Semiconductor laboratories and failure analysts need to touch single circuits on a wafer with fine needles, measure them electrically and step on to the next die. They need a manual wafer probe station: a bench instrument with a wafer chuck, a platen for the needles and a stereo-style microscope. One operator sets everything by hand, without motors. Wafers are changed many times a day, and no needle may scratch one while it is loaded.

The image must appear upright and unreversed. Small currents must be measured without leakage from the chuck to earth spoiling the reading. The room is clean, dry and at 20 to 25 °C. The laboratory supplies vacuum, dry compressed air and, for high voltage, an interlocked dark box.

The maker is a precision instrument shop with machining, grinding, sheet metal, welding and printing of its own. It has suppliers for castings, mouldings, ceramics, springs, coatings, optics, electronics and motion parts.

| Need | Target or limit |
|---|---|
| Volume | 60 a year |
| Specimens | pieces 15 mm across up to 200 mm wafers; every point reachable |
| Fine correction | at least 20 mm on two axes, ±5° |
| Needle heights that hold by themselves | contact, 0.2 to 0.5 mm clear, at least 4 mm clear |
| Working height | adjustable over at least 8 mm |
| Hand force for lifting | at most 50 N |
| Load on platen | 80 N; gives less than 0.05 mm under 40 N at its front edge |
| Fixture on chuck | 1.5 kg |
| Needles supplied | two, placed freely, each trimmed at least 8 mm on three axes |
| Chuck | up to 125 °C and 400 V |
| Services | vacuum 53 to 80 kPa below atmosphere, air 0.4 to 0.6 MPa |
| Connections | C-mount camera, SMA probe cables |
| Size at rest, without cables | 800 wide, 750 deep, 800 high |
| Mass | at most 110 kg |

The designer's answer:

**Bringing every die under fixed needles**

1. **The wafer moves; needles and microscope stand still.** If the needles moved, each would have to be landed again at every die. The chuck's centre must therefore travel ±100 mm both ways about the optical axis. The platen has a slot 250 mm wide, open to the front, where the wafer is laid in.

2. **The coarse stage floats on the base.** A screw of 5 mm lead would need 40 turns to cross a wafer. A carriage hung on a cross rail is quick, but it sags. With an estimated 150 N at the middle of 426 mm, and the 66 x 6 bar and 33 x 9 rail bending as one (12,700 mm⁴), FL³/48EI gives 0.09 mm. That is a third of the needles' small step. So the rails guide, and an air plate of 120 x 150 mm carries the load on the lapped base. A steel leaf of 0.5 mm joins carriage and rail block, and lets the carriage rise on its film. Four springs add 210 N, so tipping takes (210 + 150) N x 60 mm = 21.6 N m. A 15 N fixture at the chuck's rim brings under 1 N m about the air plate's edge.

3. **Vacuum is the brake.** A pocket of 40 x 128 mm under the air plate has 5,065 mm², which gives 270 N at 53 kPa and 405 N at 80 kPa. The brake's plug also works the air valve, so a braked stage can't float.

4. **Micrometers make the last correction.** Two slides on crossed rollers move ±12.5 mm. A third micrometer turns the chuck ±7° at a radius of 71 mm. One division of 0.01 mm moves the wafer's rim 0.014 mm. A coarse swing of ±15° by hand comes first.

**Lifting all needles at once, and straight**

5. **The platen rises on six ball slides.** A rear hinge would be simpler, but 8 mm of height at about 400 mm tilts every needle by 1.1°. The lift pushes at the rear, 384 mm behind the optical axis. Legs under the side beams reach down to slides 185 mm below the upper ones, so the overhang is taken as a couple. For 100 N at the optical axis it is 100 N x 384 / 185 = 208 N.

6. **Deep side beams keep the front still.** Each is 92 x 15 mm aluminium. Taken as a cantilever of 584 mm from the rear beam, one beam bends 0.02 mm under 20 N, or 0.04 mm if it takes all 40 N.

7. **A lever in front turns a face cam at the rear.** A lever on the cam itself would be hard to reach, so a toothed belt joins them 1:1 over 600 mm. The cam has levels at 0, 0.3 and 5 mm. On its ramp about 200 N of platen and load, after the balance springs' help, drives back with 200 N x 6.4 mm = 1.3 N m. Two sprung PEEK pads hold against that: 2 x 130 N x 26 mm x 0.3 = 2.0 N m. Lifting thus takes about 3.3 N m / 109 mm = 30 N at the grip.

8. **A knob sets the working height.** It turns a bronze nut on an M10 x 1 screw, 1 mm a turn over 10 mm. The thread locks itself.

9. **Magnets hold the positioners.** Screwed feet would tie needles to fixed places. The platen carries a 3 mm sheet of magnetic stainless steel, and each positioner has four 25 N magnets. Its three screw-driven slides move ±5 mm.

**A hot chuck that doesn't leak current**

10. **A guard plate lies between chuck and earth.** One insulator alone would pass its leakage to earth. Here a plate at the chuck's own potential takes it. Insulators of 12 mm lie above and below.

11. **The two insulators differ.** Heat rises from the guard plate through the upper one. Alumina (about 25 W/mK) drops 8 K at 480 W; machinable ceramic (about 1.5 W/mK) would drop 135 K. That ceramic goes underneath, where it keeps heat from the stage. Heating to 125 °C takes about 15 minutes without losses: 4.2 kJ/K x 105 K / 480 W.

12. **Three vacuum zones** take small pieces and full wafers. The centre groove is 9.5 mm across and comes on with the main valve; two cocks add the rest.

**Seeing past the needles**

13. **The microscope hangs on a jointed arm from a rear bridge.** A fixed column would leave it over the slot during loading. The objective stands 90 mm above the wafer, which leaves room for probes. Four reflections on the way to each eye set the image upright.

**Making sixty a year**

- At 60 a year, patterns and dies have little to spread over, so frame and housings are milled from aluminium plate and bar.
- Base and air plate: tooling plate, lapped, hard anodised and lapped again.
- Shafts, pins, tubes and chuck discs: turned. Cam and lever hub are nitrided for their rolling contacts.
- Sheet-metal covers and brackets, leaves, shims and platen sheet: laser cut, bent where needed.
- Alumina insulator: pressed, machined green, fired and ground.
- Bought: rails, slides, bearings, belts, micrometers, valves, heater, sensor, optics, needles and connectors.

**Assembly, in the order that belt and chuck allow**

1. Feet, lever hub, detent and cam on the base.
2. Column with tappet, lift screw and balance springs, then the lift block.
3. Belt on the cam's pulley. The lever's pulley then goes up into the loop, since the belt can't pass over both flanges; idler last.
4. Rails, air plate, cross bar, deck, handle and valves.
5. Fine slides and rotary table.
6. Chuck foot, levelling plate and lower insulator; then the heater, guard and chuck top as one bench-built stack.
7. Uprights, platen frame from above, slides shimmed and tightened, knob drive, platen.
8. Positioners, bridge, arm and microscope; hoses and cables as their ends become accessible.

**Verdicts**

- Volume: the processes suit it; no casting or moulding tools are needed.
- Specimens: met. X travels ±100 mm, which is just enough; the fine slide adds 12.5 mm each way. Y needs -218 to -18 and has -256.5 to -7.5.
- Fine correction: met, 25 mm and ±7°.
- Needle heights: met, 0, 0.3 and 5 mm.
- Working height: met, 10 mm.
- Hand force: to be tested; about 30 N on the ramp, an estimated 37 N on leaving the step's notch.
- Platen load: designed for 100 N. Stiffness is missed at the outer front corners: one beam gives 0.04 mm there, and the 3 mm sheet, which stands 55 mm beyond the plate, adds about 0.05 mm (taken as a strip 100 mm wide). Between these and the slot's corners it is to be tested. The sheet must end at the plate's sides, which costs 55 mm of room on each. That still leaves 0.07 mm, since the edge lies 555 mm ahead of the lift: 40 N x 555 / 185 = 120 N bends one leg by 0.01 mm, which becomes 0.03 mm at the corner. So the legs must be of steel and twice as wide at the beams, which brings their part down to 0.003 mm; what the slides give is to be tested too. The slot's front corners miss the limit as well: they lie 147 mm inside the beams, and the 15 mm plate (again a strip 100 mm wide) adds 0.02 mm to the beam's 0.04 mm, and the twist of beam and plate adds more. Ribs must stiffen the plate there against bending and twist; their size is to be worked out.
- Fixture: designed for 20 N; to be tested at the chuck's rim.
- Needles: met, 10 mm on each axis.
- Chuck: designed for 150 °C and 500 V; both to be tested, and so is its leakage. Above 40 V it may be used only in the laboratory's interlocked dark box.
- Services: connections met; air film and hold at the lowest pressures to be tested.
- Camera, cables and upright image: met, by a C-mount thread (1 inch x 32), SMA jacks (1/4 inch x 36) and the four reflections.
- Size at rest: met, about 725 x 655 x 690 mm, or 736 mm deep with the lever up, since it then stands 81 mm before the base; the guard must keep within the 95 mm that are free there.
- Mass: estimated at 85 to 97 kg; to be weighed.

**What I accept**

- Nothing stops the operator from moving the stage with the needles down, so a wafer is safe from scratches only if the lever is raised first. A valve on the lever must cut the stage's air at contact, and a guard over the front of slot and chuck must open only with the lever fully up, and hold it there. Whether the grounded stage then stays put is to be tested.
- Nothing keeps hands off the hot chuck. That guard will cover its front at work, but not the slot round the needles, where a hot-surface sign must stand; for loading, a heat-insulating collar must cover the rims of chuck and guard plate, and how hot it gets is to be tested. Hot wafers must be changed with tweezers, and the chuck's recess for them must move from the side, where the platen is in their way, to the front.
- The brake loses a third of its force at the weakest vacuum.
- Pulled forward, the stage stands up to 100 mm beyond the base.
- PEEK sleeves on the chuck's screws settle in the heat, so disc springs keep those screws tight.

The model you receive here doesn't yet have the lever's valve, the guard, the collar, the hot-surface sign, the recess in front, the narrower sheet, the stiffer legs or the plate's ribs. All eight hold up its release.

design.py (build123d, millimetres) builds the pieces and their assembly, and ends with product, the parts list, where each made piece names the folder of its shop programs. Its other words: bodies: what moves as one, the first standing still; joins: how the copies of a body hold; joints: a tree, each at 0 in the pose drawn; stops: copies that meet at the end of a range; couples: gears, screws, belts and cables; followers: pushed along until they touch; springs: their two ends; order: each copy with the way it comes from, and how far; show: about six seconds of the product at work; carries: the load of its use; yearly: how many are made in a year; spec: the ratings, loads, sizes and flows of such a product; tools: tool points with their payload; harnesses: wires and cables with their ends, holds and runs, cut to length. Part 1 of 9:

FILE: design.py
"""Manual probe station for 200 mm wafers."""

import itertools
from functools import cache
from math import acos, atan2, cos, degrees, pi, radians, sin, sqrt, tan

from build123d import *


UP, DOWN, LEFT, RIGHT, FRONT, BACK = (0, 0, 1), (0, 0, -1), (-1, 0, 0), (1, 0, 0), (0, -1, 0), (0, 1, 0)
ORIGIN, HERE, CUT, SIDES = (0, 0, 0), Location(), Mode.SUBTRACT, (-1, 1)
SQUARE, DIAGONAL = (0, 90, 180, 270), (45, 135, 225, 315)


def pm(half, about=0):
    return (about - half, about + half)


def grid(xs, ys, zs):
    return list(itertools.product(*(v if isinstance(v, (tuple, list, range)) else (v,) for v in (xs, ys, zs))))


def polar(r, angle, z=0):
    return (r * cos(radians(angle)), r * sin(radians(angle)), z)


def circle(r, angles, z):
    return [polar(r, angle, z) for angle in angles]


def facing(at, way, x_dir=None):
    return Plane(origin=at, x_dir=x_dir, z_dir=way).location


# Screw sizes: pitch, clearance hole, cap head, counterbore, key
METRIC = {2: (0.4, 2.4, 3.8, 4.3, 1.5), 3: (0.5, 3.4, 5.5, 6.2, 2.5), 4: (0.7, 4.5, 7, 8, 3), 5: (0.8, 5.5, 8.5, 9.5, 4),
          6: (1, 6.6, 10, 11, 5), 8: (1.25, 9, 13, 14.5, 6), 10: (1.5, 11, 16, 18, 8), 12: (1.75, 13.5, 18, 20, 10)}
HEAD_SINK = 0.4  # a cap head lies this far under the face
SUNK_HEAD = 2.24  # a countersunk head across, in thread diameters
PLAY = 0.04  # running clearance, on the diameter
GRIP, RACE_GRIP, BUSH_GRIP = 0.02, 0.01, 0.04  # interference of a pressed pin, bearing ring and bush
SLIP = 0.02  # clearance of a hub that is pushed on by hand
SEAT_ROOM = 0.3  # a slot is so much wider than the bought part that it takes; one edge sets that square
NIP = 0.2  # a cap stands so far off its seat, to clamp a bearing's ring
RELIEF = {0.35: 1.3, 0.7: 1.3, 0.706: 1.3, 0.794: 1.3, 0.8: 1.5, 1: 1.5, 1.25: 2, 1.5: 2.5, 1.75: 3}  # pitch: width of the groove that a thread ends in
RUN_OUT = 3  # a bored socket is so much deeper than the thread that it takes
UNDERCUT = (1.3, 0.4)  # width, and depth on the diameter, of a grinding relief
DOWEL, DOWEL_PROUD, DATUM_PIN, DATUM_PROUD = (4, 12), 5, (4, 8), 2  # a dowel, a pin that a rail lies against, and how far they stand out
DOWEL_SEAT, DATUM_SEAT = ((d - GRIP, length - proud + 1) for (d, length), proud in ((DOWEL, DOWEL_PROUD), (DATUM_PIN, DATUM_PROUD)))
DOWEL_HOLE = (DOWEL[0] + SLIP, DOWEL_PROUD + 1.5)
RETAINER, RETAINER_WALL, SEAT_STEP = (3.2, 9, 0.8), 3.5, 3  # washer over a bearing's outer ring; its screw from the bore; step to the shoulder
LEVER_PIN, BAR_PIN, ANVIL = (8, 24), (6, 14), (4, 8)  # stop pins, and the hard pin that a micrometer bears on
LEVER_PIN_SEAT, BAR_PIN_SEAT, ANVIL_SEAT = (d - GRIP for d, _ in (LEVER_PIN, BAR_PIN, ANVIL))
END_WASHER, STOP_WASHER, IDLER_WASHER = (6.4, 18, 1.6), (5.3, 15, 1.2), (5.3, 10, 1)
LUG_T = 0.8  # a ring terminal under a screw's head
SERRATED_WASHER, EARTH_SEAT = (4.3, 8, 0.5), (12, 0.3)  # under an earth lug, and the spot that is faced bare for it
SEAL, FACE_SEAL = (7.5, 1.5), (3, 1.5)  # O-rings: bore and cord
SEAL_GROOVE, FACE_SEAL_SEAT = 2, (6, 1.15)
LEAD_IN_W, LEAD_IN_ANGLE = 0.4, 20  # the cone over which O-rings enter a bore, to ISO 3601-2
LEAD_IN_L = LEAD_IN_W / tan(radians(LEAD_IN_ANGLE))
CORD_D, CORD_CLIP_W, CORD_CLIP_T, CORD_CLIP_REACH, CORD_CLIP_THREAD = 12, 12, 1.5, 13, 8  # the bundle of heater's and sensor's cords, and its clips
CORD_CLIP_EYE = (0, CORD_CLIP_REACH, CORD_D / 2 + CORD_CLIP_T)

# Base and frame
FOOT_D, FOOT_H, PAD_T = 40, 50, 3
BASE_STUD, BASE_THREAD, LAP_THREAD, FRAME_THREAD, FOOT_SCREW_THREAD = 12, 14, 15, 14, 12
FEET = [(-112, -265), (262, -288), (-268, 245), (268, 245)]
BASE_HALF, BASE_FRONT, BASE_REAR, BASE_T, BASE_CORNER = 310, -330, 325, 20, 58
BASE_TOP = FOOT_H + BASE_T
UPRIGHT_T, UPRIGHT_LAP = 20, 10
FRONT_UPRIGHT_Y, FRONT_UPRIGHT_W, FRONT_UPRIGHT_H = -93, 90, 298
REAR_UPRIGHT_W, REAR_UPRIGHT_H, REAR_UPRIGHT_SHOULDER = 210, 371, 309
REAR_UPRIGHT_Y = BASE_REAR - REAR_UPRIGHT_W / 2
FRONT_LAP_SCREWS, REAR_LAP_SCREWS = pm(31), (-85, 0, 85)
BRIDGE_Z, BRIDGE_T, BRIDGE_FRONT = 412, 20, 195
BRIDGE_SCREWS_Y = (212, 260, 308)
BRIDGE_DOWEL_Y = 236
EARTH_X, EARTH_Y, BOND_TAB = 84, 314, 20  # earth post on the base, and the tab for its lead behind the platen's sheet
BASE_CLIP_AT = (150, 205)
POST_Y, POST_BLOCK_W, POST_BLOCK_H, POST_D, POST_H = 180, 100, 62, 80, 99.5
POST_BLOCK_Z = BRIDGE_Z + BRIDGE_T
POST_Z = POST_BLOCK_Z + POST_BLOCK_H
POST_BLOCK_SCREWS, POST_SCREWS, POST_SINK = grid(pm(36), pm(36), 0), circle(27, SQUARE, 0), 39

# Platen
BEAM_Z, BEAM_H, BEAM_T, BEAM_FRONT, BEAM_HEEL, BEAM_NOSE = 260, 92, 15, -228, -150, 20
PLATEN_HALF, PLATEN_FRONT, PLATEN_REAR, PLATEN_T = 280, -270, 230, 15
PLATEN_Z = BEAM_Z + BEAM_H
SHEET_HALF, SHEET_FRONT, SHEET_WING, SHEET_T = 335, -289, 62, 3
SHEET_Z = PLATEN_Z + PLATEN_T
PLATEN_TOP = SHEET_Z + SHEET_T
OPTIC_Y, OPENING_R, PLATEN_CORNER, SHEET_CORNER = -118, 125, 15, 5
BEAM_X = PLATEN_HALF - BEAM_T / 2
REAR_BEAM_Y, REAR_BEAM_T, REAR_BEAM_SCREWS_Z = 295, 20, (12, 26, 80)
PLATEN_SCREWS_Y = (-200, -70, 70, 200)
SHEET_SCREWS = grid(pm(240), (-125, 100, 320), 0) + grid(pm(145), -125, 0) + grid(0, (150, 320), 0)
CORNER_SCREWS, CORNER_SINK = grid(pm(266), PLATEN_FRONT + 12 - OPTIC_Y, 0), 1.8  # hold the sheet's front corners from below
GUIDE_W, GUIDE_L, GUIDE_H, GUIDE_RACE = 30, 75, 12, (8, 8, 1.2)  # ball slide
GUIDE_BED_HOLES, GUIDE_TABLE_ALONG, GUIDE_TABLE_ACROSS = 26.5, 25, 11.5
GUIDE_SEAT, GUIDE_SHIM_T, GUIDE_FLOAT = 1, 0.5, 0.3  # a table lies against the front edge of a slot in its beam; its bed finds its place, on a shim chosen to fill the gap
GUIDE_Y, GUIDE_BED_Z, GUIDE_TABLE_Z = (FRONT_UPRIGHT_Y, 137), 310.5, 297.5
# A leg under each beam runs on a slide near the base: with the upper slides it takes the platen's overhang as a couple
LEG_T, LEG_W, LEG_FOOT_W, LEG_Z = 10, 70, 36, (75, 312)
LEG_FACE, LEG_REAR = PLATEN_HALF - BEAM_T, REAR_BEAM_Y - REAR_BEAM_T / 2
LEG_GUIDE_Y, LEG_TABLE_Z, LEG_BED_Z = LEG_REAR - LEG_FOOT_W / 2, LEG_Z[0] + GUIDE_L / 2, 120
LEG_SCREWS_Y, LEG_SCREWS_Z = pm(24, LEG_REAR - LEG_W / 2), (271, 303)
GUIDE_PAD_W, GUIDE_PAD_T, GUIDE_PAD_SCREWS = 68, BASE_HALF - UPRIGHT_T - LEG_FACE - GUIDE_H - GUIDE_SHIM_T, 27
REAR_BEAM_POCKET = ((90, 240), (14, 78), 14)  # along, up and deep

# Quick lift: lever, belt and face cam
LEVER_SWING, LEVER_STEP, STEP_LIFT, LOAD_LIFT = 90, 30, 0.3, 5
LIFT_Y, CAM_TRACK_R, CAM_D, CAM_FACE, ROLLER_D, ROLLER_W, ROLLER_PIN = 266, 24, 60, 14, 16, 5, 5
CAM_Y = LIFT_Y + CAM_TRACK_R
HUB_X, HUB_D, HUB_Z, HUB_H, BELT_CENTRES = -238, 100, 26, 19, 599.5
HUB_Y = CAM_Y - sqrt(BELT_CENTRES**2 - HUB_X**2)
PULLEY_TEETH, PULLEY_D, PULLEY_H, PULLEY_RIM = 44, 68.9, 12, 1.5  # HTD 5M
PULLEY_Z, PULLEY_GAP = HUB_Z - PULLEY_H, (2.2, 3.2)  # a tooth gap's depth and width
PULLEY_SCREWS = circle(22, (30, 210, 300), 0)
BELT_BACK, BELT_W, BELT_Z = 1.5, 9, PULLEY_Z + PULLEY_H / 2 + 0.5
IDLER_BEARING, IDLER_ALONG, IDLER_PUSH = (15, 35, 11), 530, 11  # 6202; it runs on the belt's back and bends it in so far
IDLER_AT = (IDLER_ALONG, IDLER_PUSH - BELT_BACK - (PULLEY_D + IDLER_BEARING[1]) / 2)
IDLER_ARM_X, IDLER_ARM_W, IDLER_ARM_T, IDLER_SCREWS_X, IDLER_SHIFT = (-12, 68), 22, 14, (34, 54), (-11, 4)
IDLER_STUD_D, IDLER_FLATS, IDLER_STUD = 20, 17, 13
IDLER_STUD_H = FOOT_H - IDLER_ARM_T - BELT_Z + IDLER_BEARING[2] / 2
LIFT_BEARING, NUT_BEARING = (15, 28, 7), (15, 24, 5)  # 6902 and 6802
JOURNAL, LIFT_SEAT, NUT_SEAT = LIFT_BEARING[0] + 0.005, LIFT_BEARING[1] - RACE_GRIP, NUT_BEARING[1] - RACE_GRIP  # k5 and M7
SHAFT_D, SHAFT_FLAT, FLAT_L, SHAFT_END_THREAD = LIFT_BEARING[0] - SLIP, LIFT_BEARING[0] / 2 - 0.5, 7, 12.5
CAM_SHOULDER, NUT_SHOULDER = 2, 3  # what is left under the cam's bearings, and over those of nut and knob
CAM_BORE_DEPTH, CAM_NECK = BASE_T - CAM_SHOULDER, 3.5
CAM_RETAINERS, NUT_RETAINERS = (grid(pm(bearing[1] / 2 + RETAINER_WALL), 0, 0) for bearing in (LIFT_BEARING, NUT_BEARING))
LEVER_OFFSET, LEVER_SEAT, LEVER_NECK, GRIP_D, GRIP_L = 30, 33, 34, 23, 84
LEVER_STUDS, DETENT_SINK, DETENT_THREAD = (14, 16), 14.4, 14
HUB_THREAD, GRIP_THREAD = (length + RUN_OUT for length in LEVER_STUDS)
HUB_STOP_R, HUB_STOP_ANGLE, HUB_STOP_DEPTH, LEVER_PIN_DEPTH = 39, -45, 6, 15
DETENT_ANGLE, DETENT_L, DETENT_H, DETENT_GAP = 8, 32, 44, 0.5
DETENT_BALL, DETENT_DEPTH, DETENT_RAMP, STEP_NOTCH, NOTCH_FLOOR = 8, 2.4, 11, (9, 0.5), 5  # ramp in degrees; the notch's diameter and depth
DETENT_SPRING, DETENT_SEAT = (7.8, 1.2, 17), 2.95  # outside, wire, fitted length; its end from the ball's centre
DETENT_Z, CAM_SET_Z = HUB_Z + HUB_H / 2 - FOOT_H, 37
DETENT_SCREWS = grid(DETENT_L / 2, pm(9), -DETENT_H)
DRAG_PAD_D, DRAG_PAD_H, DRAG_PADS, DRAG_SPRING = 12, 9, grid(0, pm(26), 0), (11.5, 1.8, 13)
DRAG_POCKET = HUB_Z + HUB_H + DRAG_PAD_H + DRAG_SPRING[2] - FOOT_H
COLUMN_HALF, COLUMN_FRONT, COLUMN_T, COLUMN_H, COLUMN_SIDE_H, COVER_T = 70, 236, 10, 280, 186, 2
COLUMN_SIDE_W = BASE_REAR - COVER_T - COLUMN_FRONT - COLUMN_T
COLUMN_SIDE_X = COLUMN_HALF - COLUMN_T / 2
COLUMN_FOOT_X, COLUMN_FOOT_Y, COLUMN_SCREWS_Z = (-45, 0, 45), (20, 60), (35, 160)
COLUMN_DOWELS = grid(pm(58), COLUMN_T / 2, 0)
GREASE_HOLE_D, GREASE_HOLE_Z = 6, 100  # in the column's sides, for the tappet's slide
CAM_HOLE_D, CAM_HOLE_Y, CAM_HOLE_Z = 10, 306, 27  # and for the cam's track
ROLLER_Z = BASE_TOP + CAM_FACE + ROLLER_D / 2
TAPPET_T, TAPPET_H, TAPPET_GUIDE = 16, 108, 58
BALANCE_X, BALANCE_ROD_D, BALANCE_SPRING = 47, 10, (15, 1.8, BEAM_Z - BASE_TOP)

# Fine lift: knob, belt and nut
FINE_LIFT, LIFT_THREAD, LIFT_PITCH = 10, 10, 1
NUT_Z, NUT_FLANGE, NUT_THREAD, LIFT_BLOCK_H, LIFT_BLOCK_FRONT = 276, 4, 20, 32, -17
NUT_BORE, NUT_COLLAR_D, LIFT_SCREW_D, LIFT_STUD, LIFT_STOP_THREAD, LIFT_FLATS, LIFT_FLATS_Z = 10.5, 17.5, 14, 13, 11, 12, 65
LIFT_BLOCK_Z = NUT_Z + NUT_FLANGE
LIFT_BLOCK_SCREWS_X, LIFT_BLOCK_SCREWS_Z = pm(24), (8, 24)
CAGE_D, CAGE_DEPTH = 16, 25  # in the rear beam, for the washers on the spring rods that keep the platen down
BALANCE_ROD_L = PLATEN_Z - CAGE_DEPTH + LOAD_LIFT + FINE_LIFT + 1 - BASE_TOP
SMALL_PULLEY_D, SMALL_PULLEY_BOSS, SMALL_PULLEY_HUB, SMALL_PULLEY_RIM, SMALL_PULLEY_SET = 25, 23, 13.5, 4.5, 8.5  # 40 teeth of 2
FINE_BELT_Z = LIFT_BLOCK_Z + LIFT_BLOCK_H + SMALL_PULLEY_HUB
FINE_BELT_BACK, FINE_BELT_W = 0.8, 6
NUT_H = FINE_BELT_Z + SMALL_PULLEY_RIM - NUT_Z
KNOB_X, KNOB_D, KNOB_Z, KNOB_H, KNOB_BORE = -355, 44, 390, 33, 20
HOUSING_R, HOUSING_Z, HOUSING_H, HOUSING_NECK, HOUSING_ROOM = 33, 297, 58, 22, 16.5
SHIM_T = 2  # goes in behind the housing to tighten the belt
HOUSING_END = -PLATEN_HALF - SHIM_T - KNOB_X
HOUSING_ROOF = FINE_BELT_Z + SMALL_PULLEY_HUB - HOUSING_Z
HOUSING_SCREWS_Y, HOUSING_SCREWS_Z = (-13, 0, 13), 49
HOUSING_COVER_SCREWS = [(-25, 0, 0), *grid(32, pm(25), 0)]
WINDOW_HALF, WINDOW_Z = 24, (293, 385)

# Coarse stage, about the chuck's axis
STAGE_Y, RAIL_X, Y_RAIL_L, X_RAIL_L = -132, 213, 376, 452
RAIL_W, RAIL_H, RAIL_SINK, BLOCK_W, BLOCK_L, BLOCK_H = 33, 9, 5.3, 50, 51, 17  # wide profile rail of size 17, ordered with one row of holes
Y_RAIL_HOLES, X_RAIL_HOLES = range(-180, 181, 40), range(-220, 221, 40)
BLOCK_ALONG, BLOCK_ACROSS, BLOCK_SPREAD = 7.5, 14.5, 32
Y_DATUM_PINS = grid(-RAIL_X + (RAIL_W + DATUM_PIN[0]) / 2, pm(160, STAGE_Y), BASE_T)  # the left rail guides, the right one is set to it
Y_BLOCKS = [(-RAIL_X, -BLOCK_SPREAD), (-RAIL_X, BLOCK_SPREAD), (RAIL_X, 0)]
STOP_T, STOP_H, STOP_SCREWS = 10, 12, pm(9)
RAIL_STOPS = grid(pm(RAIL_X), pm((Y_RAIL_L + STOP_T) / 2, STAGE_Y), BASE_TOP)
Y_BUFFER, X_BUFFER = (30, 6, 2.5), (BAR_PIN[0], 20, 8)  # a strip on each stop of the left rail, and a ring on each stop pin; they give 1 mm for about 30 N
Y_TRAVEL, X_TRAVEL = (Y_RAIL_L - BLOCK_L) / 2 - BLOCK_SPREAD - Y_BUFFER[1], 100
BAR_Z, BAR_T, BAR_HALF = BASE_TOP + BLOCK_H, 6, 33
X_DATUM_PINS = grid(pm(180), (RAIL_W + DATUM_PIN[0]) / 2, BAR_T)
BAR_SCREWS = [p for x, y in Y_BLOCKS for p in grid(pm(BLOCK_ACROSS, x), pm(BLOCK_ALONG, y), BAR_T)]
STAGE_HALF, CARRIAGE_HALF, AIR_PLATE_T, GALLERY_Z = 60, 75, 15, 8
BAR_PINS = grid(pm(STAGE_HALF + X_TRAVEL + X_BUFFER[1] / 2), -22, BAR_T)
JET_X, JET_Y, JET_POCKET_D, JET_POCKET, AIR_PLUG = 40, 50, 4, 0.1, (6, 8)  # small pockets, so that the air film can't hammer
DECK_Z, DECK_T = BAR_Z + BAR_T + BLOCK_H, 16
LEAF_W, LEAF_L, LEAF_T, LEAF_SCREWS, LEAF_ROOM = 54, 146, 0.5, grid(pm(21), pm(66), 0), (pm(36), pm(58), (0, 2))  # between X block and deck
# Four springs on posts of the X block preload the air bearing with 210 N, so that it takes 21 N m to tip the carriage
DECK_POSTS, DECK_POST_D, DECK_POST_H, DECK_POST_FLANGE = grid(pm(BLOCK_ALONG), pm(BLOCK_ACROSS), 0), 7, 19, (11, 1.5)
DECK_SPRING, DECK_SPRING_BORE = (10.5, 1.4, 13), 12
DECK_SPRING_Z = LEAF_T + DECK_POST_H - DECK_POST_FLANGE[1] - DECK_SPRING[2]
DECK_CLIP_AT, DECK_CLIP_ANGLE = (48, 68), -25
CHEEK_T, CHEEK_Z, CHEEK_H, CHEEK_SCREWS_X, CHEEK_SCREWS_Z = 8, 72, 52, (-36, -12, 12, 36), (78, 116)
FLANGE_T, FLANGE_SCREWS_Y, FLANGE_DOWELS_Y, FLANGE_SCREWS_Z = 8, (-40, -29), (-64, -50), 118
HANDLE_Z, HANDLE_REAR, HANDLE_PORTS_X, BUTTON_X, BUTTON_Y, BUTTON_STROKE = 112, -52, (120, 133), 100, -118, 3
BUTTON_VALVE_D, BUTTON_VALVE_L, BUTTON_SEALS, BUTTON_THREAD = 10, 42, (15, 26.5, 38.5), (12, 1, 8)  # thread: diameter, pitch, length
BUTTON_TAPPED = BUTTON_THREAD[2] + 1.5
BRAKE_AT, BRAKE_LEVER_D, BRAKE_LEVER_L, BRAKE_LEVER_Z, BRAKE_SWING = (-75, -58), 5, 77, 26, 45  # heights from the base
BRAKE_ANGLE, BRAKE_FLAT_ANGLE = BRAKE_SWING / 2 - 90, 90 - BRAKE_SWING / 2
# The brake is a cock that lets vacuum into a pocket under the air plate, and so draws it down on the base with 400 N
BRAKE_POCKET, BRAKE_RISER_X = (pm(20), pm(64), (0, 0.5)), -14
BRAKE_BLOCK_X, BRAKE_BLOCK_Y, BRAKE_BLOCK_Z = (-8, -STAGE_HALF - BRAKE_AT[0]), (-17, 24), (3, BRAKE_LEVER_Z - BRAKE_LEVER_D / 2 - 0.1)
BRAKE_OUTLET_Z, BRAKE_INLET_Z, BRAKE_INLET_Y, BRAKE_SEALS_Z, BRAKE_FLAT = 11, 16.5, 15.5, (6.5, 20.5), 4.1
BRAKE_SCREWS_Y, BRAKE_SCREWS_Z = pm(11), 8
# The plug's head is a cam: only with the brake off does it open the interlock valve, through which the air reaches the air plate
BRAKE_CAM_Z, BRAKE_CAM_FLAT, INTERLOCK_STEM_D, INTERLOCK_TIP = 33.5, 3.8, 4, 4
INTERLOCK_X, INTERLOCK_Y, INTERLOCK_TOP, INTERLOCK_FOOT, INTERLOCK_CHAMBER = (18, 48), (-5, 13), 38.5, (7, 3), (41, 46)  # about the plug's axis
INTERLOCK_INLET, INTERLOCK_OUTLET = (INTERLOCK_X[1], 0, 22), (37, -JET_Y - BRAKE_AT[1], AIR_PLATE_T)
INTERLOCK_SCREWS = grid(32, pm(12.5, sum(INTERLOCK_Y) / 2), AIR_PLATE_T)
AIR_ELBOW_DIP = 35  # its hose passes under the handle's flange
LOCK_X, LOCK_Z, LOCK_L, LOCK_SWING = -114, 100.5, 124, 90
LOCK_THREAD, LOCK_GRIP, LOCK_KNURL, LOCK_TIP, LOCK_TIP_SEAT = (17, 40), 78, 18, (3.8, 4), (2, 5)
JAW_W, JAW_Y, JAW_Z, JAW_THREAD, JAW_GAP = 24, (-45.5, 24), (-5, 10.5), 14, METRIC[5][0] * LOCK_SWING / 720  # about the lock screw
JAW_PIN, JAW_PIN_SEAT, JAW_PINS_X, JAW_PINS_Z = (4, 20), 8, pm(7.5), 6
JAW_EAR, JAW_LEAF_T, JAW_LEAF_X, JAW_LEAF_TAB = (12, 6), 0.5, (-51, -15.5), (12, 29)  # ear: length, thickness; tab: width, top
JAW_EAR_SCREWS, JAW_LEAF_SCREWS = grid(-19.5, JAW_Y[0], (-1, 6.5)), grid(JAW_LEAF_X[0] + JAW_LEAF_TAB[0] / 2, JAW_Y[0] - JAW_LEAF_T, (16.5, 24.5))
FITTING_L, BARB_L, ELBOW_MOUTH, FITTING_THREAD, PORT_THREAD = 12, 9, (16, 0, 10), 4, 5.5
INLET_AT, INLET_T, INLET_W, INLET_H, INLET_PORTS_Y, INLET_PORTS_Z, INLET_BORE = (-221, 100), 24, 40, 46, pm(10), 36, 3  # vacuum in front, air behind
INLET_SCREWS, AIR_THREAD, AIR_FITTING_L, FILTER, FILTER_SEAT = grid(0, pm(12), 0), (10, 1, 7), 15, (8.9, 4), 11.2
MANIFOLD_X, MANIFOLD_Y, MANIFOLD_Z = (-166, -76), (-70, -46), (-20, 18)
VALVE_Z, COCKS_X, TOGGLE_X, CENTRE_ZONE_X, COCK_D, COCK_KNOB = 132, (-141, -116), -89, -158, 10, (22, 13)
PORT_Y, INLET_Y, INLET_Z, VACUUM_GALLERY_Z, COCK_STOP_R, COCK_SEALS = -59, -51, 11, -14, 7.5, (6, 16)
ZONE_PORTS = grid((CENTRE_ZONE_X, *COCKS_X), PORT_Y, MANIFOLD_Z[1])
PANEL_SCREWS = grid(-159, MANIFOLD_Y[0], pm(9, 1))
TOGGLE_PIVOT, TOGGLE_TILT = 9, 30
TOGGLE_THREAD, COCK_PIN, COCK_FLAT, COCK_KNOB_BORE, COCK_KNOB_SET = (12, 0.75, 4), 2.5, (0, -2.5, 8), 10.5, 5
TOGGLE_TAPPED, TOGGLE_CORE = TOGGLE_THREAD[2] + 1.2, (11.3, 6.4)  # the core hole is short, so that the lead-in ends ahead of the first O-ring
TOGGLE_SEALS, BRAKE_PORT = (8.2, 15, 21.8), (sum(COCKS_X) / 2, MANIFOLD_Y[1], INLET_Z)

# Fine slides and theta table
FINE_TRAVEL, FINE_T, FINE_GAP = 12.5, 8, 8.5
WAY_Y, WAY_W, WAY_H, WAY_L, WAY_HOLES, WAY_HOLE_OFFSET = 38, 9, 8, 100, (-37.5, -12.5, 12.5, 37.5), 5.5  # crossed rollers of 3
TONGUE_X, TONGUE_Z, FINE_SPRING_Z, FINE_SPRING_PLUG, PRELOAD_X = (32, 42), -1.5, 1.5, (8, 8), (-25, 0, 25)
FINE_SPRING_SEAT = FINE_SPRING_PLUG[1] - STAGE_HALF
FINE_SPRING = (6.5, 0.9, TONGUE_X[0] - FINE_SPRING_SEAT)
# Each slide has a lock: a thumb screw in its flank clamps a slotted plate that is screwed to the plate below
FINE_LOCK_SCREW, FINE_LOCK_X, FINE_LOCK_Z, FINE_LOCK_THREAD = (4, 6, 11, 4), -40, 10, 7.5  # thread, length, head, its height
LOCK_PLATE_L, LOCK_PLATE_T, LOCK_PLATE_TOP, LOCK_ANGLE_FOOT, LOCK_ANGLE_BEND = 38, 0.5, 16, 13, 1
LOCK_SLOT_L, LOCK_PLATE_SCREWS, LOCK_ANGLE_SCREWS = 2 * FINE_TRAVEL + 1, grid(pm(12), 0, -FINE_T / 2), grid(pm(12), -9, 0)
FINE_LOCK_SEATS = [Location((FINE_LOCK_X, STAGE_HALF, 0), 180), Pos(0, -STAGE_HALF)]  # on the X and the Y slide
FINE_X_Z = DECK_Z + DECK_T
FINE_Y_Z = FINE_X_Z + FINE_GAP + FINE_T
THETA_Z = FINE_Y_Z + FINE_GAP + FINE_T
SPINDLE_Z = FINE_GAP + FINE_T / 2
STEM_D, STEM, SPINDLE_D, MICROMETER_L, MICROMETER_PITCH = 9.5, (13, 25), 6.5, 100, 0.5  # from the spindle's tip
CLAMP_RISE = 9  # from a micrometer's axis to the top of its bracket
SLEEVE_SCALE_D, THIMBLE_EDGE, THIMBLE_TICKS, TICK_W = 13.5, 44, 50, 0.2
BRACKET_SCREWS = grid(STAGE_HALF, pm(14), -FINE_T / 2)
THETA_BASE_T, ROTOR_D, ROTOR_H, THETA_PLATE_W, THETA_PLATE_T = 22, 133, 22, 130, 8
ROTOR_Z = THETA_Z + THETA_BASE_T + 1
THETA_PLATE_Z = ROTOR_Z + ROTOR_H
SCALE_STEP, SCALE_TICKS, SCALE_DEPTH, SCALE_ROUND = 5, (7, 4, 4), 0.2, 1.5  # degrees from tick to tick, and their lengths in turn
INDEX_ANGLE, INDEX_SPAN = 225, (36, 78)
THETA_RING, THETA_RING_Z, THETA_CAP_T = (40, 65, 10), 187, 4
THETA_BASE_SCREWS, THETA_BASE_SINK = grid(pm(53), (-38, 53), THETA_BASE_T), 17.5
THETA_CAP_SCREWS, THETA_CAP_D, THETA_PLATE_R, THETA_PLATE_ANGLES = circle(12, (0, 120, 240), THETA_CAP_T), 47, 44, range(20, 360, 90)
SKIRT_D, SKIRT_H = 72, 16  # under the rotor, for the lock screw
THETA_LOCK_SCREW, THETA_LOCK_Z, THUMB_THREAD = (4, 25, 8, 5), 170, 10  # thread, length, head, its height
THETA_SWING, THETA_X, THETA_SPINDLE_Z, THETA_ARM_Y, THETA_ARM_H = 7, -71, 175, (32, 42), 13
THETA_ARM_SCREWS_X, THETA_BRACKET_SCREWS_Y, THETA_BRACKET_SCREWS_Z, THETA_BRACKET_X = (-28, -42), (28, 42), 164, -81
THETA_SPRING_Y, THETA_POCKET = (THETA_ARM_Y[1] - 4, 64), 9.3
THETA_SPRING = (8.5, 1, THETA_SPRING_Y[1] - THETA_SPRING_Y[0])

# Chuck
WAFER_D, WAFER_T, CHUCK_D, GUARD_D = 200, 0.725, 202, 190
CHUCK_FOOT_Z, CHUCK_FOOT_T, LEVEL_GAP, LEVEL_T = THETA_PLATE_Z + THETA_PLATE_T, 8, 1, 9
LEVEL_Z = CHUCK_FOOT_Z + CHUCK_FOOT_T + LEVEL_GAP
CHUCK_FOOT_D, COARSE_SWING = 105, 15
CHUCK_PILOT, CHUCK_FOOT_R, CHUCK_FOOT_ANGLES = (40, 5), 42, (65, 185, 305)
FOOT_SHOULDER, FOOT_HEAD, FOOT_THREAD = (5, 4), (8, 3.5), 7  # shoulder screws
COUPLING_ANGLE, COUPLING_X, COUPLING_W, COUPLING_H, COUPLING_SCREW = 160, (54, 78), 24, 9, (4, 30, 12, 8)
COUPLING_BLOCK_SCREWS = grid(59, pm(7.5), COUPLING_H)
LEVEL_ANGLES, PUSH_R, PULL_R, PUSH_THREAD = (115, 225, 335), 43, 30, (5, 0.5, 12)
PUSH_SEAT, PULL_SPRING = (6, 6), (4.2, 10, 3.75)  # a hard seat under each push screw; six disc springs, 4.5 high when free, pull with 200 N
STANDOFF_Z, STANDOFF_R, STANDOFF_D, STANDOFF_H = LEVEL_Z + LEVEL_T, 41, 13, 34
INSULATOR_T, GUARD_T, CHUCK_T = 12, 16, 28
INSULATOR_Z = STANDOFF_Z + STANDOFF_H
GUARD_Z = INSULATOR_Z + INSULATOR_T
CHUCK_Z = GUARD_Z + GUARD_T + INSULATOR_T
CHUCK_TOP = CHUCK_Z + CHUCK_T
# The stack screws carry the chuck's bias and end inside the guard plate; screws of its own hold that on the base insulator
STACK_SCREWS, GUARD_SCREWS = (circle(86, range(first, 360, 90), 0) for first in (15, 60))
STACK_THREAD, STACK_WASHER, STANDOFF_THREAD, GUARD_THREAD = 14.5, (4.3, 9, 0.8), 10, 10
STACK_SPRING = (4.2, 8, 0.4, 0.45)  # disc spring, 0.6 high when free: it keeps a stack screw tight as its sleeve settles in the heat
SLEEVE_D, SLEEVE_COLLAR, SLEEVE_SEAT, SLEEVE_PILOT = 8, (11, 2.5), (12, 9), 3.5  # the sleeves reach so far into the chuck top, as its pilots
HEATER_D, HEATER_POCKET, SHIELD_T, HEATER_T, HEATER_CLAMP_T = 152, 9, 0.3, 1.5, 3
HEATER_BORE, GUARD_PILOT = HEATER_D + 2, (146, 1.5)  # the guard plate's pocket sits on a ring of this bore and height
SHIELD_INSULATOR_T, CREEPAGE, SHIELD_LEAD, SHIELD_LEAD_HOLE, LEAD_BUSH_BORE = 0.125, 3, (-50, 44, 0), 6, 3.5
HEATER_Z = GUARD_Z + HEATER_POCKET - SHIELD_INSULATOR_T - SHIELD_T - HEATER_T
HEATER_SCREWS, HEATER_LEADS, CLAMP_LEAD, EARTH_LUG = circle(52, range(30, 360, 60), 0), (18, 20, 0), (-36, 44, 0), (-8, 8, 0)
HEATER_BUSH, HEATER_BUSH_COLLAR, HEATER_BUSH_SEAT = (6, 5.5), (9, 1.5), (6.2, 1)
SENSOR_AT, SENSOR_THREAD, SENSOR_HOLE, SENSOR_D, SENSOR_BORE = (12, 0, 0), (6, 1, 6), 12, 3, (5.5, 23.5)  # its cap lies in paste, 5 under the wafer
SENSOR_CAP, SENSOR_CAP_Z = (3.2, 4.8, 36), GUARD_Z + HEATER_POCKET + SENSOR_THREAD[2]  # bore, outside, length
GROOVE_W, GROOVE_DEPTH, PORT_FACE = 1.5, 0.5, 0.5
TWEEZER_ANGLE, TWEEZER_R, TWEEZER_W, TWEEZER_DEPTH = 20, 96.5, 20, 1.5
ZONES = [((4,), 4, 166, 7), ((18, 32, 45), 45, 180, 7), ((62, 78, 94), 78, 180, 19)]  # groove radii, feed radius, port angle and height
LUG_ANGLES, CHUCK_LUG_Z, GUARD_LUG_Z, LUG_FLAT = (120, 140), 16, 8, 1  # for the force and the sense lead
TAB_X, TAB_Y, TAB_H, TAB_SOCKETS_Z, TAB_SCREWS = (-136, -108), 32, 51, (19, 40), grid((-37, -28), 20, 0)
TAB_ARM_X, TAB_ARM_Y, TAB_T, TAB_HOLE, TAB_LUGS = (TAB_X[0], -23), (8, 28), 3, 7.2, [(-124, 22, 0), (-108, 13.5, 0)]
BIAS_THREAD, BIAS_SOCKET_L, SOCKET_NUT_H = (7, 0.5, 8), 13, 2.5
SOCKET_ANGLE, SOCKET_PLATE_X, SOCKET_PLATE_Y, SOCKET_PLATE_H, SOCKET_Y, SOCKET_Z = 20, (57, 65), (-38, 42), 49, 27, 27
SOCKET_PLATE_T, SOCKET_FLAT, SOCKET_FLAT_W = SOCKET_PLATE_X[1] - SOCKET_PLATE_X[0], 50, 36  # the flat on the chuck's foot
SENSOR_SOCKET_Y, SENSOR_SOCKET_L, SENSOR_SOCKET_THREAD = 4, 10, (10, 0.75, SOCKET_PLATE_T)

# Microscope arm
LINK_H, LOWER_LINK_L, LOWER_LINK_W, UPPER_LINK_L, UPPER_LINK_W, WRIST_L = 30, 180, 50, 165, 40, 35
LOWER_LINK_ANGLE = 270 - degrees(acos((POST_Y**2 + LOWER_LINK_L**2 - UPPER_LINK_L**2) / (2 * POST_Y * LOWER_LINK_L)))
ELBOW_X, ELBOW_Y, _ = Vector(0, POST_Y) + polar(LOWER_LINK_L, LOWER_LINK_ANGLE)
UPPER_LINK_ANGLE = degrees(atan2(-ELBOW_Y, -ELBOW_X))
PIVOT_D, PIVOT_STUD, PIVOT_THREAD, BUSH_D, BUSH_FLANGE, BUSH_L, PIVOT_CAP_T = 20, 20, 13, 23, 1.5, 10, 4.5
LOWER_LINK_Z = POST_Z + POST_H + BUSH_FLANGE
UPPER_LINK_Z = LOWER_LINK_Z + LINK_H + BUSH_FLANGE
PIVOT_SPRING = (12.2, 25, 0.7, 1)  # disc spring: bore, outside, thickness, fitted height; 1.6 when free, it presses with 580 N
SHOULDER_SWING, ELBOW_SWING, WRIST_SWING = 30, 25, 30
SHOULDER_STOP_R, ELBOW_STOP_R, WRIST_STOP_R = 30, 19, 15
ARM_PIN, ARM_PIN_DEPTH, WRIST_PIN, WRIST_PIN_DEPTH = (5, 16), 10.5, (4, 12), 8.5
ARM_PIN_SEAT, WRIST_PIN_SEAT = (d - GRIP for d, _ in (ARM_PIN, WRIST_PIN))
TENON_L, TENON_W, TENON_H, TENON_SCREW, TENON_SEAT = 30, 24, 18, 20, (6.2, 2)
SHOULDER_LOCK_ANGLE, ELBOW_RECESS = 90, (18, 7)
SHOULDER_THUMB, TENON_THUMB, WRIST_THUMB = (5, 16, 10, 6), (6, 12, 16, 6), (6, 16, 20, 8)  # thread, length, head, its height
ROD_D, ROD_HEAD_D, ROD_HEAD_H, ROD_SEAT, ROD_THREAD = 20, 38, 12, 18, 15

# Focus block, about the wrist
FOCUS_Z, FOCUS_H, FOCUS_HALF, FOCUS_FRONT, FOCUS_REAR, FOCUS_CORNER, FOCUS_RANGE = 504, 86, 29, -34, 22, 12, (-15, 22)
SLIDE_T, DOVETAIL_NECK, DOVETAIL_H, GIB_T, GIB_SCREWS_Z = 12, 14.5, 5, 2.5, (8, 50, 78)
MODULE, PINION_TEETH, BACKLASH, PINION_Y, PINION_Z, RACK_W, RACK_BACK = 0.8, 18, 0.06, -19.4, 27, 8, -35
PINION_R, PINION_W, RACK_GAPS_Z = MODULE * PINION_TEETH / 2, RACK_W - 0.5, [PINION_Z + k * pi * MODULE for k in range(-10, 10)]
RACK_SCREWS_Z, FOCUS_STOP, WRIST_LOCK_Z, GIB_SEAT, GIB_DIMPLE, DOVETAIL_GAP = (60, 76), (10, 54), 56, (17.5, -31.5), 3.3, 0.3
FOCUS_STOP_D = 4
FOCUS_SHAFT_D, FOCUS_BUSH_D, FOCUS_BUSH_L, FOCUS_COLLAR, FOCUS_KNOB_D, FOCUS_KNOB_L, FOCUS_KNOB_SET = 8, 17, 8, 5.5, 50, 34, 8
FOCUS_SPRING, FOCUS_SHAFT_END, TENSION_THREAD = (8.2, 16, 0.6, 0.9), 16, 10  # disc spring, 1.05 high when free: the tension screw sets it to 220 N
FOCUS_KNOB_X, FOCUS_FLAT, FOCUS_KNOB_BORE = FOCUS_HALF + FOCUS_COLLAR + FOCUS_SPRING[3], FOCUS_SHAFT_D / 2 - 0.5, 19
RING_D, RING_BORE, RING_H, RING_SCREWS_X, RING_SCREWS_Z = 104, 76, 24, pm(23), (6, 18)
BODY_SPIGOT = RING_BORE - 0.1

# Microscope, about the optical axis
OBJECTIVE_Z, OBJECTIVE_D, OBJECTIVE_L, ZOOM_CORE, ZOOM_RING_Z, ZOOM_SWING = 469, 34, 46, 43, (11, 27), 180
BODY_Z, BODY_D, BODY_H, BODY_SCREWS_R, SPLITTER = 501, 68, 73, 26, 20
LAMP_Z, LAMP_SEAT, LAMP_RING, LAMP_SINK, LAMP_END, LAMP_SPIGOT = 540, 31, 157, 200, 220, 6
LAMP_LOCK, LAMP_LOCK_ANGLES, FIELD_STOP, BOARD_SCREWS, BOARD_T = 6, (50, 170, 290), 112, grid(pm(7.5), 0, 0), 1.6
FIELD_STOP_D, FIELD_STOP_L, FIELD_D, CONDENSER_D, LAMP_GROOVE_D, JACK_L = 15.9, 6, 8, 18, 22, 13
FIELD_LENS_D, FIELD_LENS_Z = 14, 0.5  # the field stop lies in this lens's focus, and lights an image circle of 16
BOARD_D, BOARD_HOLE, LAMP_WIRE_HOLE, LAMP_WIRE_Y, LAMP_PADS_Y = 21, 2.2, 3, 4, 8.5
BOX_Z, BOX_H, BOX_FLOOR, HEAD_HALF, HEAD_Y = BODY_Z + BODY_H, 22, 7, 48, (-40, 54)
HEAD_Z, HEAD_H, HEAD_CREST, HEAD_ROOF = BOX_Z + BOX_H, 37, 47, 24
HEAD_ROOM, HEAD_SCREWS = (pm(38), (-32, 46)), grid(pm(42), (-34, 48), 0)
VIEW_ANGLE, BINO_Y, BINO_Z, BINO_HALF, BINO_H, EYE_X = 30, -61, 31, 77, 50, 35
BINO_COVER_W, BINO_COVER_T, BINO_COVER_RIM, BINO_ROOM_W, BINO_DEPTH, BINO_PORT, BINO_WALL = 36, 6, 1.5, 26, 14.5, 12, 5
BINO_SCREWS_X, BINO_SCREWS_Z, BINO_COVER_SCREWS = pm(42), 16, grid(pm(66), pm(12), BINO_COVER_T)
EYE_TUBE_D, EYE_TUBE_L, EYE_BORE, EYE_BARREL, EYE_SCREW, EYE_SCREW_ANGLE, PHOTO_TUBE_H = 37, 23, 23.2, 23, 17.5, -135, 25
EYE_SCREW_L, DIOPTRE_D, DIOPTRE_Z = 5, 34, (26, 31)  # the rings make up for the slides' travel, and for unlike eyes
CAMERA_SLEEVE_D, CAMERA_SLEEVE_Z, CAMERA_SHIFT, CAMERA_SCREW_Z = 28, (11, 47), 3, 17
REDUCER_D, REDUCER_Z = 20, 16  # this lens brings the image that the eyes see to the C-mount's plane, at half the size
DIOPTRE_THREAD, C_MOUNT = (30, 1.5, 18), (25.4, 0.794, 4)  # diameter, pitch, length
DIOPTRE_RANGE = [EYE_TUBE_L - DIOPTRE_Z[0] + run for run in (0, DIOPTRE_THREAD[2])]
OBJECTIVE_THREAD, PHOTO_THREAD = (36, 1, 7), (28, 1, 8)
LAMP_THREAD, SINK_THREAD, JACK_THREAD = (18, 1, 8), (24, 1, LAMP_SPIGOT), (8, 1, 8)
SPLITTER_LEDGE, BODY_FLANGE, LAMP_TUBE_L, STOP_SEAT = LAMP_Z - SPLITTER / 2 - BODY_Z, FOCUS_Z + RING_H - BODY_Z, LAMP_RING - LAMP_SEAT, FIELD_STOP - LAMP_SEAT - FIELD_STOP_L / 2
LAMP_BORES, HOUSE_SEAT, JACK_FLOOR, LEAD_HOLE, VIEW_HOLE = (13, 16), 12.5, -2, (5, 12), (20, 45)
EYE_RANGE, EYE_SLIDE_T = (-7.5, 2.5), 5  # for eyes 55 to 75 apart
EYE_SLIDE_TOP = BINO_COVER_T + EYE_SLIDE_T
EYE_SLIDE_X = [x - EYE_X - EYE_RANGE[0] for x in (0.2, BINO_HALF)]  # pushed together, the slides are flush with the housing
EYE_PRISM, EYE_WINDOW_W, EYE_STOP, CARRIER_X, CARRIER_Z = 14, 21, 16, (-7, 19), 0.3 - BINO_DEPTH
CARRIER_SCREWS = grid(14.5, pm(5), EYE_SLIDE_TOP)
# Head prism, eye splitter and a penta prism reflect four times: the eyes see the wafer erect and unreversed
EYE_AXIS_Z, PENTA_RELIEF, PENTA_ROOM_X, PENTA_FLOOR, PRISM_GAP = -4.5, 3, (22, 53), -17.8, 0.5
EYE_SPLITTER_Z, PENTA_REACH = EYE_AXIS_Z - EYE_PRISM / 2, EYE_PRISM * (sqrt(2) - 0.5)
PENTA = [(-EYE_PRISM / 2, EYE_SPLITTER_Z + EYE_PRISM), (EYE_PRISM / 2, EYE_SPLITTER_Z + EYE_PRISM), (PENTA_REACH, EYE_SPLITTER_Z),
         (EYE_PRISM / 2, EYE_AXIS_Z - PENTA_REACH), (-EYE_PRISM / 2, EYE_SPLITTER_Z)]
BEAM_CHANNEL = (EYE_PRISM + 2 * PRISM_GAP, EYE_SPLITTER_Z + EYE_PRISM + PRISM_GAP)  # in the cover, for the splitter and its beams
# To collimate the binocular, each eyepiece tube is shifted by up to 0.5 on the four screws in its floor
TUBE_SCREWS_R, TUBE_SCREW_HOLE, TUBE_WASHER, EYE_TUBE_FLOOR = 11.2, 3, (2.2, 5, 0.3), EYE_TUBE_L - DIOPTRE_THREAD[2] - RUN_OUT
PLUNGER_L, PLUNGER_X, PLUNGER_Z = 7, 11, 4.4
TUBE_LENS_D, TUBE_LENS_Z, BOX_SINK = 32, 65, 4
# Each prism is cemented against an edge or two pins that set it square
HEAD_PRISM, HEAD_PRISM_SEAT, EYE_FENCE, SPLITTER_PIN = 26, 1, (18, 2), (3, 24)
SPLITTER_PINS = grid((SPLITTER + SPLITTER_PIN[0]) / 2, pm(6), OBJECTIVE_THREAD[2] + RUN_OUT)

# Positioners: x toward the chuck
MINI_TRAVEL, MINI_FLOOR, MINI_GUIDE_H, MINI_TABLE_L, MINI_TABLE_T, MINI_W, MINI_LUG = 5, 4, 8, 22, 6, 26, 5
MINI_TABLE_Z = MINI_FLOOR + MINI_GUIDE_H
MINI_H = MINI_TABLE_Z + MINI_TABLE_T
MINI_ROOM = MINI_TABLE_L / 2 + MINI_TRAVEL
MINI_THREAD, MINI_PITCH, MINI_SCREW_Z, MINI_SPRING_Z, MINI_SPRING_HOLE = 4, 0.35, 14, 15, 14
CLIP, CLIP_ROOM = (2.3, 6, 0.6), 2  # a clip behind each screw's tip stops it at the lug
SCREW_LUG = (MINI_ROOM + CLIP_ROOM, MINI_ROOM + CLIP_ROOM + MINI_LUG)
MINI_SCREW_L = 2 * MINI_TRAVEL + CLIP_ROOM + MINI_LUG + 1
MINI_SPRING = (3.5, 0.45, MINI_SPRING_HOLE + MINI_TRAVEL)
MINI_BED_H, MINI_BED_HOLES, MINI_TABLE_HOLES, MINI_MOUNT, MINI_SINK = 5.5, pm(4), (pm(5), pm(6.5)), pm(9.5), 3
MINI_SPRING_BORE, MINI_COUNTERBORE, MAGNET = MINI_SPRING[0] + 0.3, 5, (10, 4.5)
MAGNET_SEAT = MAGNET[0] + 0.1
ELBOW_LEG, ELBOW_DROP = (26.5, 30.5), 11
MINI_REACH = ELBOW_LEG[1] + MINI_H

POSITIONER_X, POSITIONER_BASE_H, POSITIONER_BASE_X, POSITIONER_HALF = {-1: -138, 1: 180}, {-1: 12, 1: 8}, {-1: (-52, 16), 1: (-15, 35)}, 24
MAGNET_INSET = 6.5  # a pot magnet in each corner
MAGNETS = {side: grid((back + MAGNET_INSET, nose - MAGNET_INSET), pm(POSITIONER_HALF - MAGNET_INSET), 0) for side, (back, nose) in POSITIONER_BASE_X.items()}
PROBE_TIP_X, PROBE_SLOPE = {-1: -2, 1: 12}, {-1: 60, 1: 45}
NEEDLE_D, NEEDLE_L, NEEDLE_CHUCK, HOLDER, CLAMP, CLAMP_HALF, CLAMP_T = 0.5, 25, (20.5, 38), (42, 84.5), (52, 82), 7.5, 12  # from the needle's tip
CLAMP_PIVOT, NEEDLE_SCREW, HOLDER_SCREW, HOLDER_D, PLUG_L = (14.5, 0, 86), 23.5, 67, 7, 16.5
NEEDLE_BORE, NEEDLE_CHUCK_D, CLAMP_BACK, CLAMP_THUMB = 0.6, 5, 9.5, (4, 20, 16, 8)
PROBE_BUSH, CHUCK_SHANK, SOLDER_CUP = (5, 8), (3, 10), (1.4, 5)  # diameter and length of their seats
CONDUCTOR_D, HOLDER_BORE, BEAD = 1.3, 3, (4.1, 6)  # a line of 50 ohm, in air and in the PTFE bead
SMA_THREAD, SMA_MOUTH, SMA_PIN, SMA_CONTACT_L = (6.35, 0.706, 6.5), (4.6, 1.9), (0.9, 2.2), 8  # to MIL-STD-348
SMA_NUT_GAP = SMA_THREAD[2] - SMA_MOUTH[1] - 3.4  # from the holder's shoulder to the longest nut that a plug may have
SMA_PLANE, CONDUCTOR_START = HOLDER[1] + SMA_THREAD[2] - SMA_MOUTH[1], NEEDLE_CHUCK[1] + CHUCK_SHANK[1] - SOLDER_CUP[1]

# Hole patterns that two pieces, or a piece and its screws, share
BRIDGE_SCREWS = grid(pm(BASE_HALF - UPRIGHT_T / 2), [y - POST_Y for y in BRIDGE_SCREWS_Y], BRIDGE_T)
PLATEN_SCREWS = grid(pm(BEAM_X), [y - OPTIC_Y for y in PLATEN_SCREWS_Y], PLATEN_T)
BRIDGE_DOWELS = grid(pm(BASE_HALF - UPRIGHT_T / 2), BRIDGE_DOWEL_Y - POST_Y, FOOT_H + REAR_UPRIGHT_H - BRIDGE_Z)
COLUMN_FOOT_SCREWS = grid(COLUMN_FOOT_X, COLUMN_FRONT + COLUMN_T / 2, 0) + grid(pm(COLUMN_SIDE_X), [COLUMN_FRONT + COLUMN_T + y for y in COLUMN_FOOT_Y], 0)
COLUMN_FRONT_THREADS = (grid(COLUMN_FOOT_X, COLUMN_T / 2, 0), DOWN, 5, FOOT_SCREW_THREAD)
COLUMN_SIDE_THREADS = [(grid(0, COLUMN_FOOT_Y, 0), DOWN, 5, FOOT_SCREW_THREAD), (grid(0, 0, COLUMN_SCREWS_Z), FRONT, 4, 12), (grid(0, COLUMN_SIDE_W, COLUMN_SCREWS_Z), BACK, 3, 8)]
TAPPET_BED_Z, LIFT_SCREW_Z = ROLLER_Z + TAPPET_GUIDE + LOAD_LIFT / 2, ROLLER_Z + TAPPET_H
TAPPET_SCREWS, TAPPET_SINK = grid(pm(GUIDE_TABLE_ACROSS), TAPPET_T / 2, pm(GUIDE_TABLE_ALONG, TAPPET_GUIDE)), 4.5
TAPPET_GUIDE_SCREWS = grid(0, 0, pm(GUIDE_BED_HOLES, TAPPET_BED_Z - BASE_TOP))
HOUSING_SCREWS = grid(BEAM_T / 2, [LIFT_Y + y for y in HOUSING_SCREWS_Y], HOUSING_Z + HOUSING_SCREWS_Z - BEAM_Z)
CHEEK_SCREWS = grid(CHEEK_SCREWS_X, CHEEK_T, [z - CHEEK_Z for z in CHEEK_SCREWS_Z])
LIFT_BLOCK_SCREWS = grid(LIFT_BLOCK_SCREWS_X, REAR_BEAM_T / 2, [z + LIFT_BLOCK_Z - BEAM_Z for z in LIFT_BLOCK_SCREWS_Z])
BOND_SCREW = (EARTH_X, PLATEN_REAR + BOND_TAB / 2 - OPTIC_Y, 0)
VACUUM_PLUGS = [((TOGGLE_X, INLET_Y, MANIFOLD_Z[1]), UP), ((TOGGLE_X, PORT_Y, MANIFOLD_Z[1]), UP), ((MANIFOLD_X[0], PORT_Y, VACUUM_GALLERY_Z), LEFT)]
TICK_ENDS = [polar((ROTOR_D + SCALE_ROUND) / 2 - SCALE_DEPTH, k * SCALE_STEP, length) for k, length in enumerate(SCALE_TICKS)]
TICK_SETS = 360 // (SCALE_STEP * len(SCALE_TICKS))
LAP_SCREWS_Y = [FRONT_UPRIGHT_Y + y for y in FRONT_LAP_SCREWS] + [REAR_UPRIGHT_Y + y for y in REAR_LAP_SCREWS]
SOCKET_PLATE_SCREWS, TAB_SOCKETS = grid(SOCKET_PLATE_X[1], pm(10), CHUCK_FOOT_T / 2 + 0.5), grid(sum(TAB_X) / 2, TAB_Y, TAB_SOCKETS_Z)

# Threads of bought slides, pulleys and valves: mouths, the way they face, size, depth
GUIDE_BED_THREADS = (grid(pm(GUIDE_BED_HOLES), 0, 0), DOWN, 4, GUIDE_RACE[1])
GUIDE_TABLE_THREADS = (grid(pm(GUIDE_TABLE_ALONG), pm(GUIDE_TABLE_ACROSS), GUIDE_H), UP, 3, 6)
BLOCK_THREADS = (grid(pm(BLOCK_ALONG), pm(BLOCK_ACROSS), BLOCK_H), UP, 4, 6)
WAY_THREADS = (grid(WAY_HOLES, WAY_HOLE_OFFSET, FINE_GAP), UP, 4, WAY_H)
MINI_CARRIAGE_THREADS = (grid(*MINI_TABLE_HOLES, MINI_GUIDE_H), UP, 2, 4)
SMALL_PULLEY_THREAD = ([(SMALL_PULLEY_BOSS / 2, 0, -SMALL_PULLEY_SET)], RIGHT, 3, 4.5)
INTERLOCK_THREAD = ([INTERLOCK_INLET], RIGHT, 5, FITTING_THREAD + 0.5)

# Long drillings for air, vacuum and springs: mouths, the way they face, diameter, depth
AIR_GALLERY_D, GALLERY_D, RISER_D, FEED_D = 5, 4, 2.5, 2
AIR_GALLERIES = [(grid(STAGE_HALF, pm(JET_Y), GALLERY_Z), RIGHT, AIR_GALLERY_D, STAGE_HALF + JET_X + 3), ([(0, CARRIAGE_HALF, GALLERY_Z)], BACK, AIR_GALLERY_D, CARRIAGE_HALF + JET_Y + 3)]
BRAKE_GALLERY = ([(-STAGE_HALF, BRAKE_AT[1], BRAKE_OUTLET_Z)], LEFT, FEED_D, STAGE_HALF + BRAKE_RISER_X + 2)
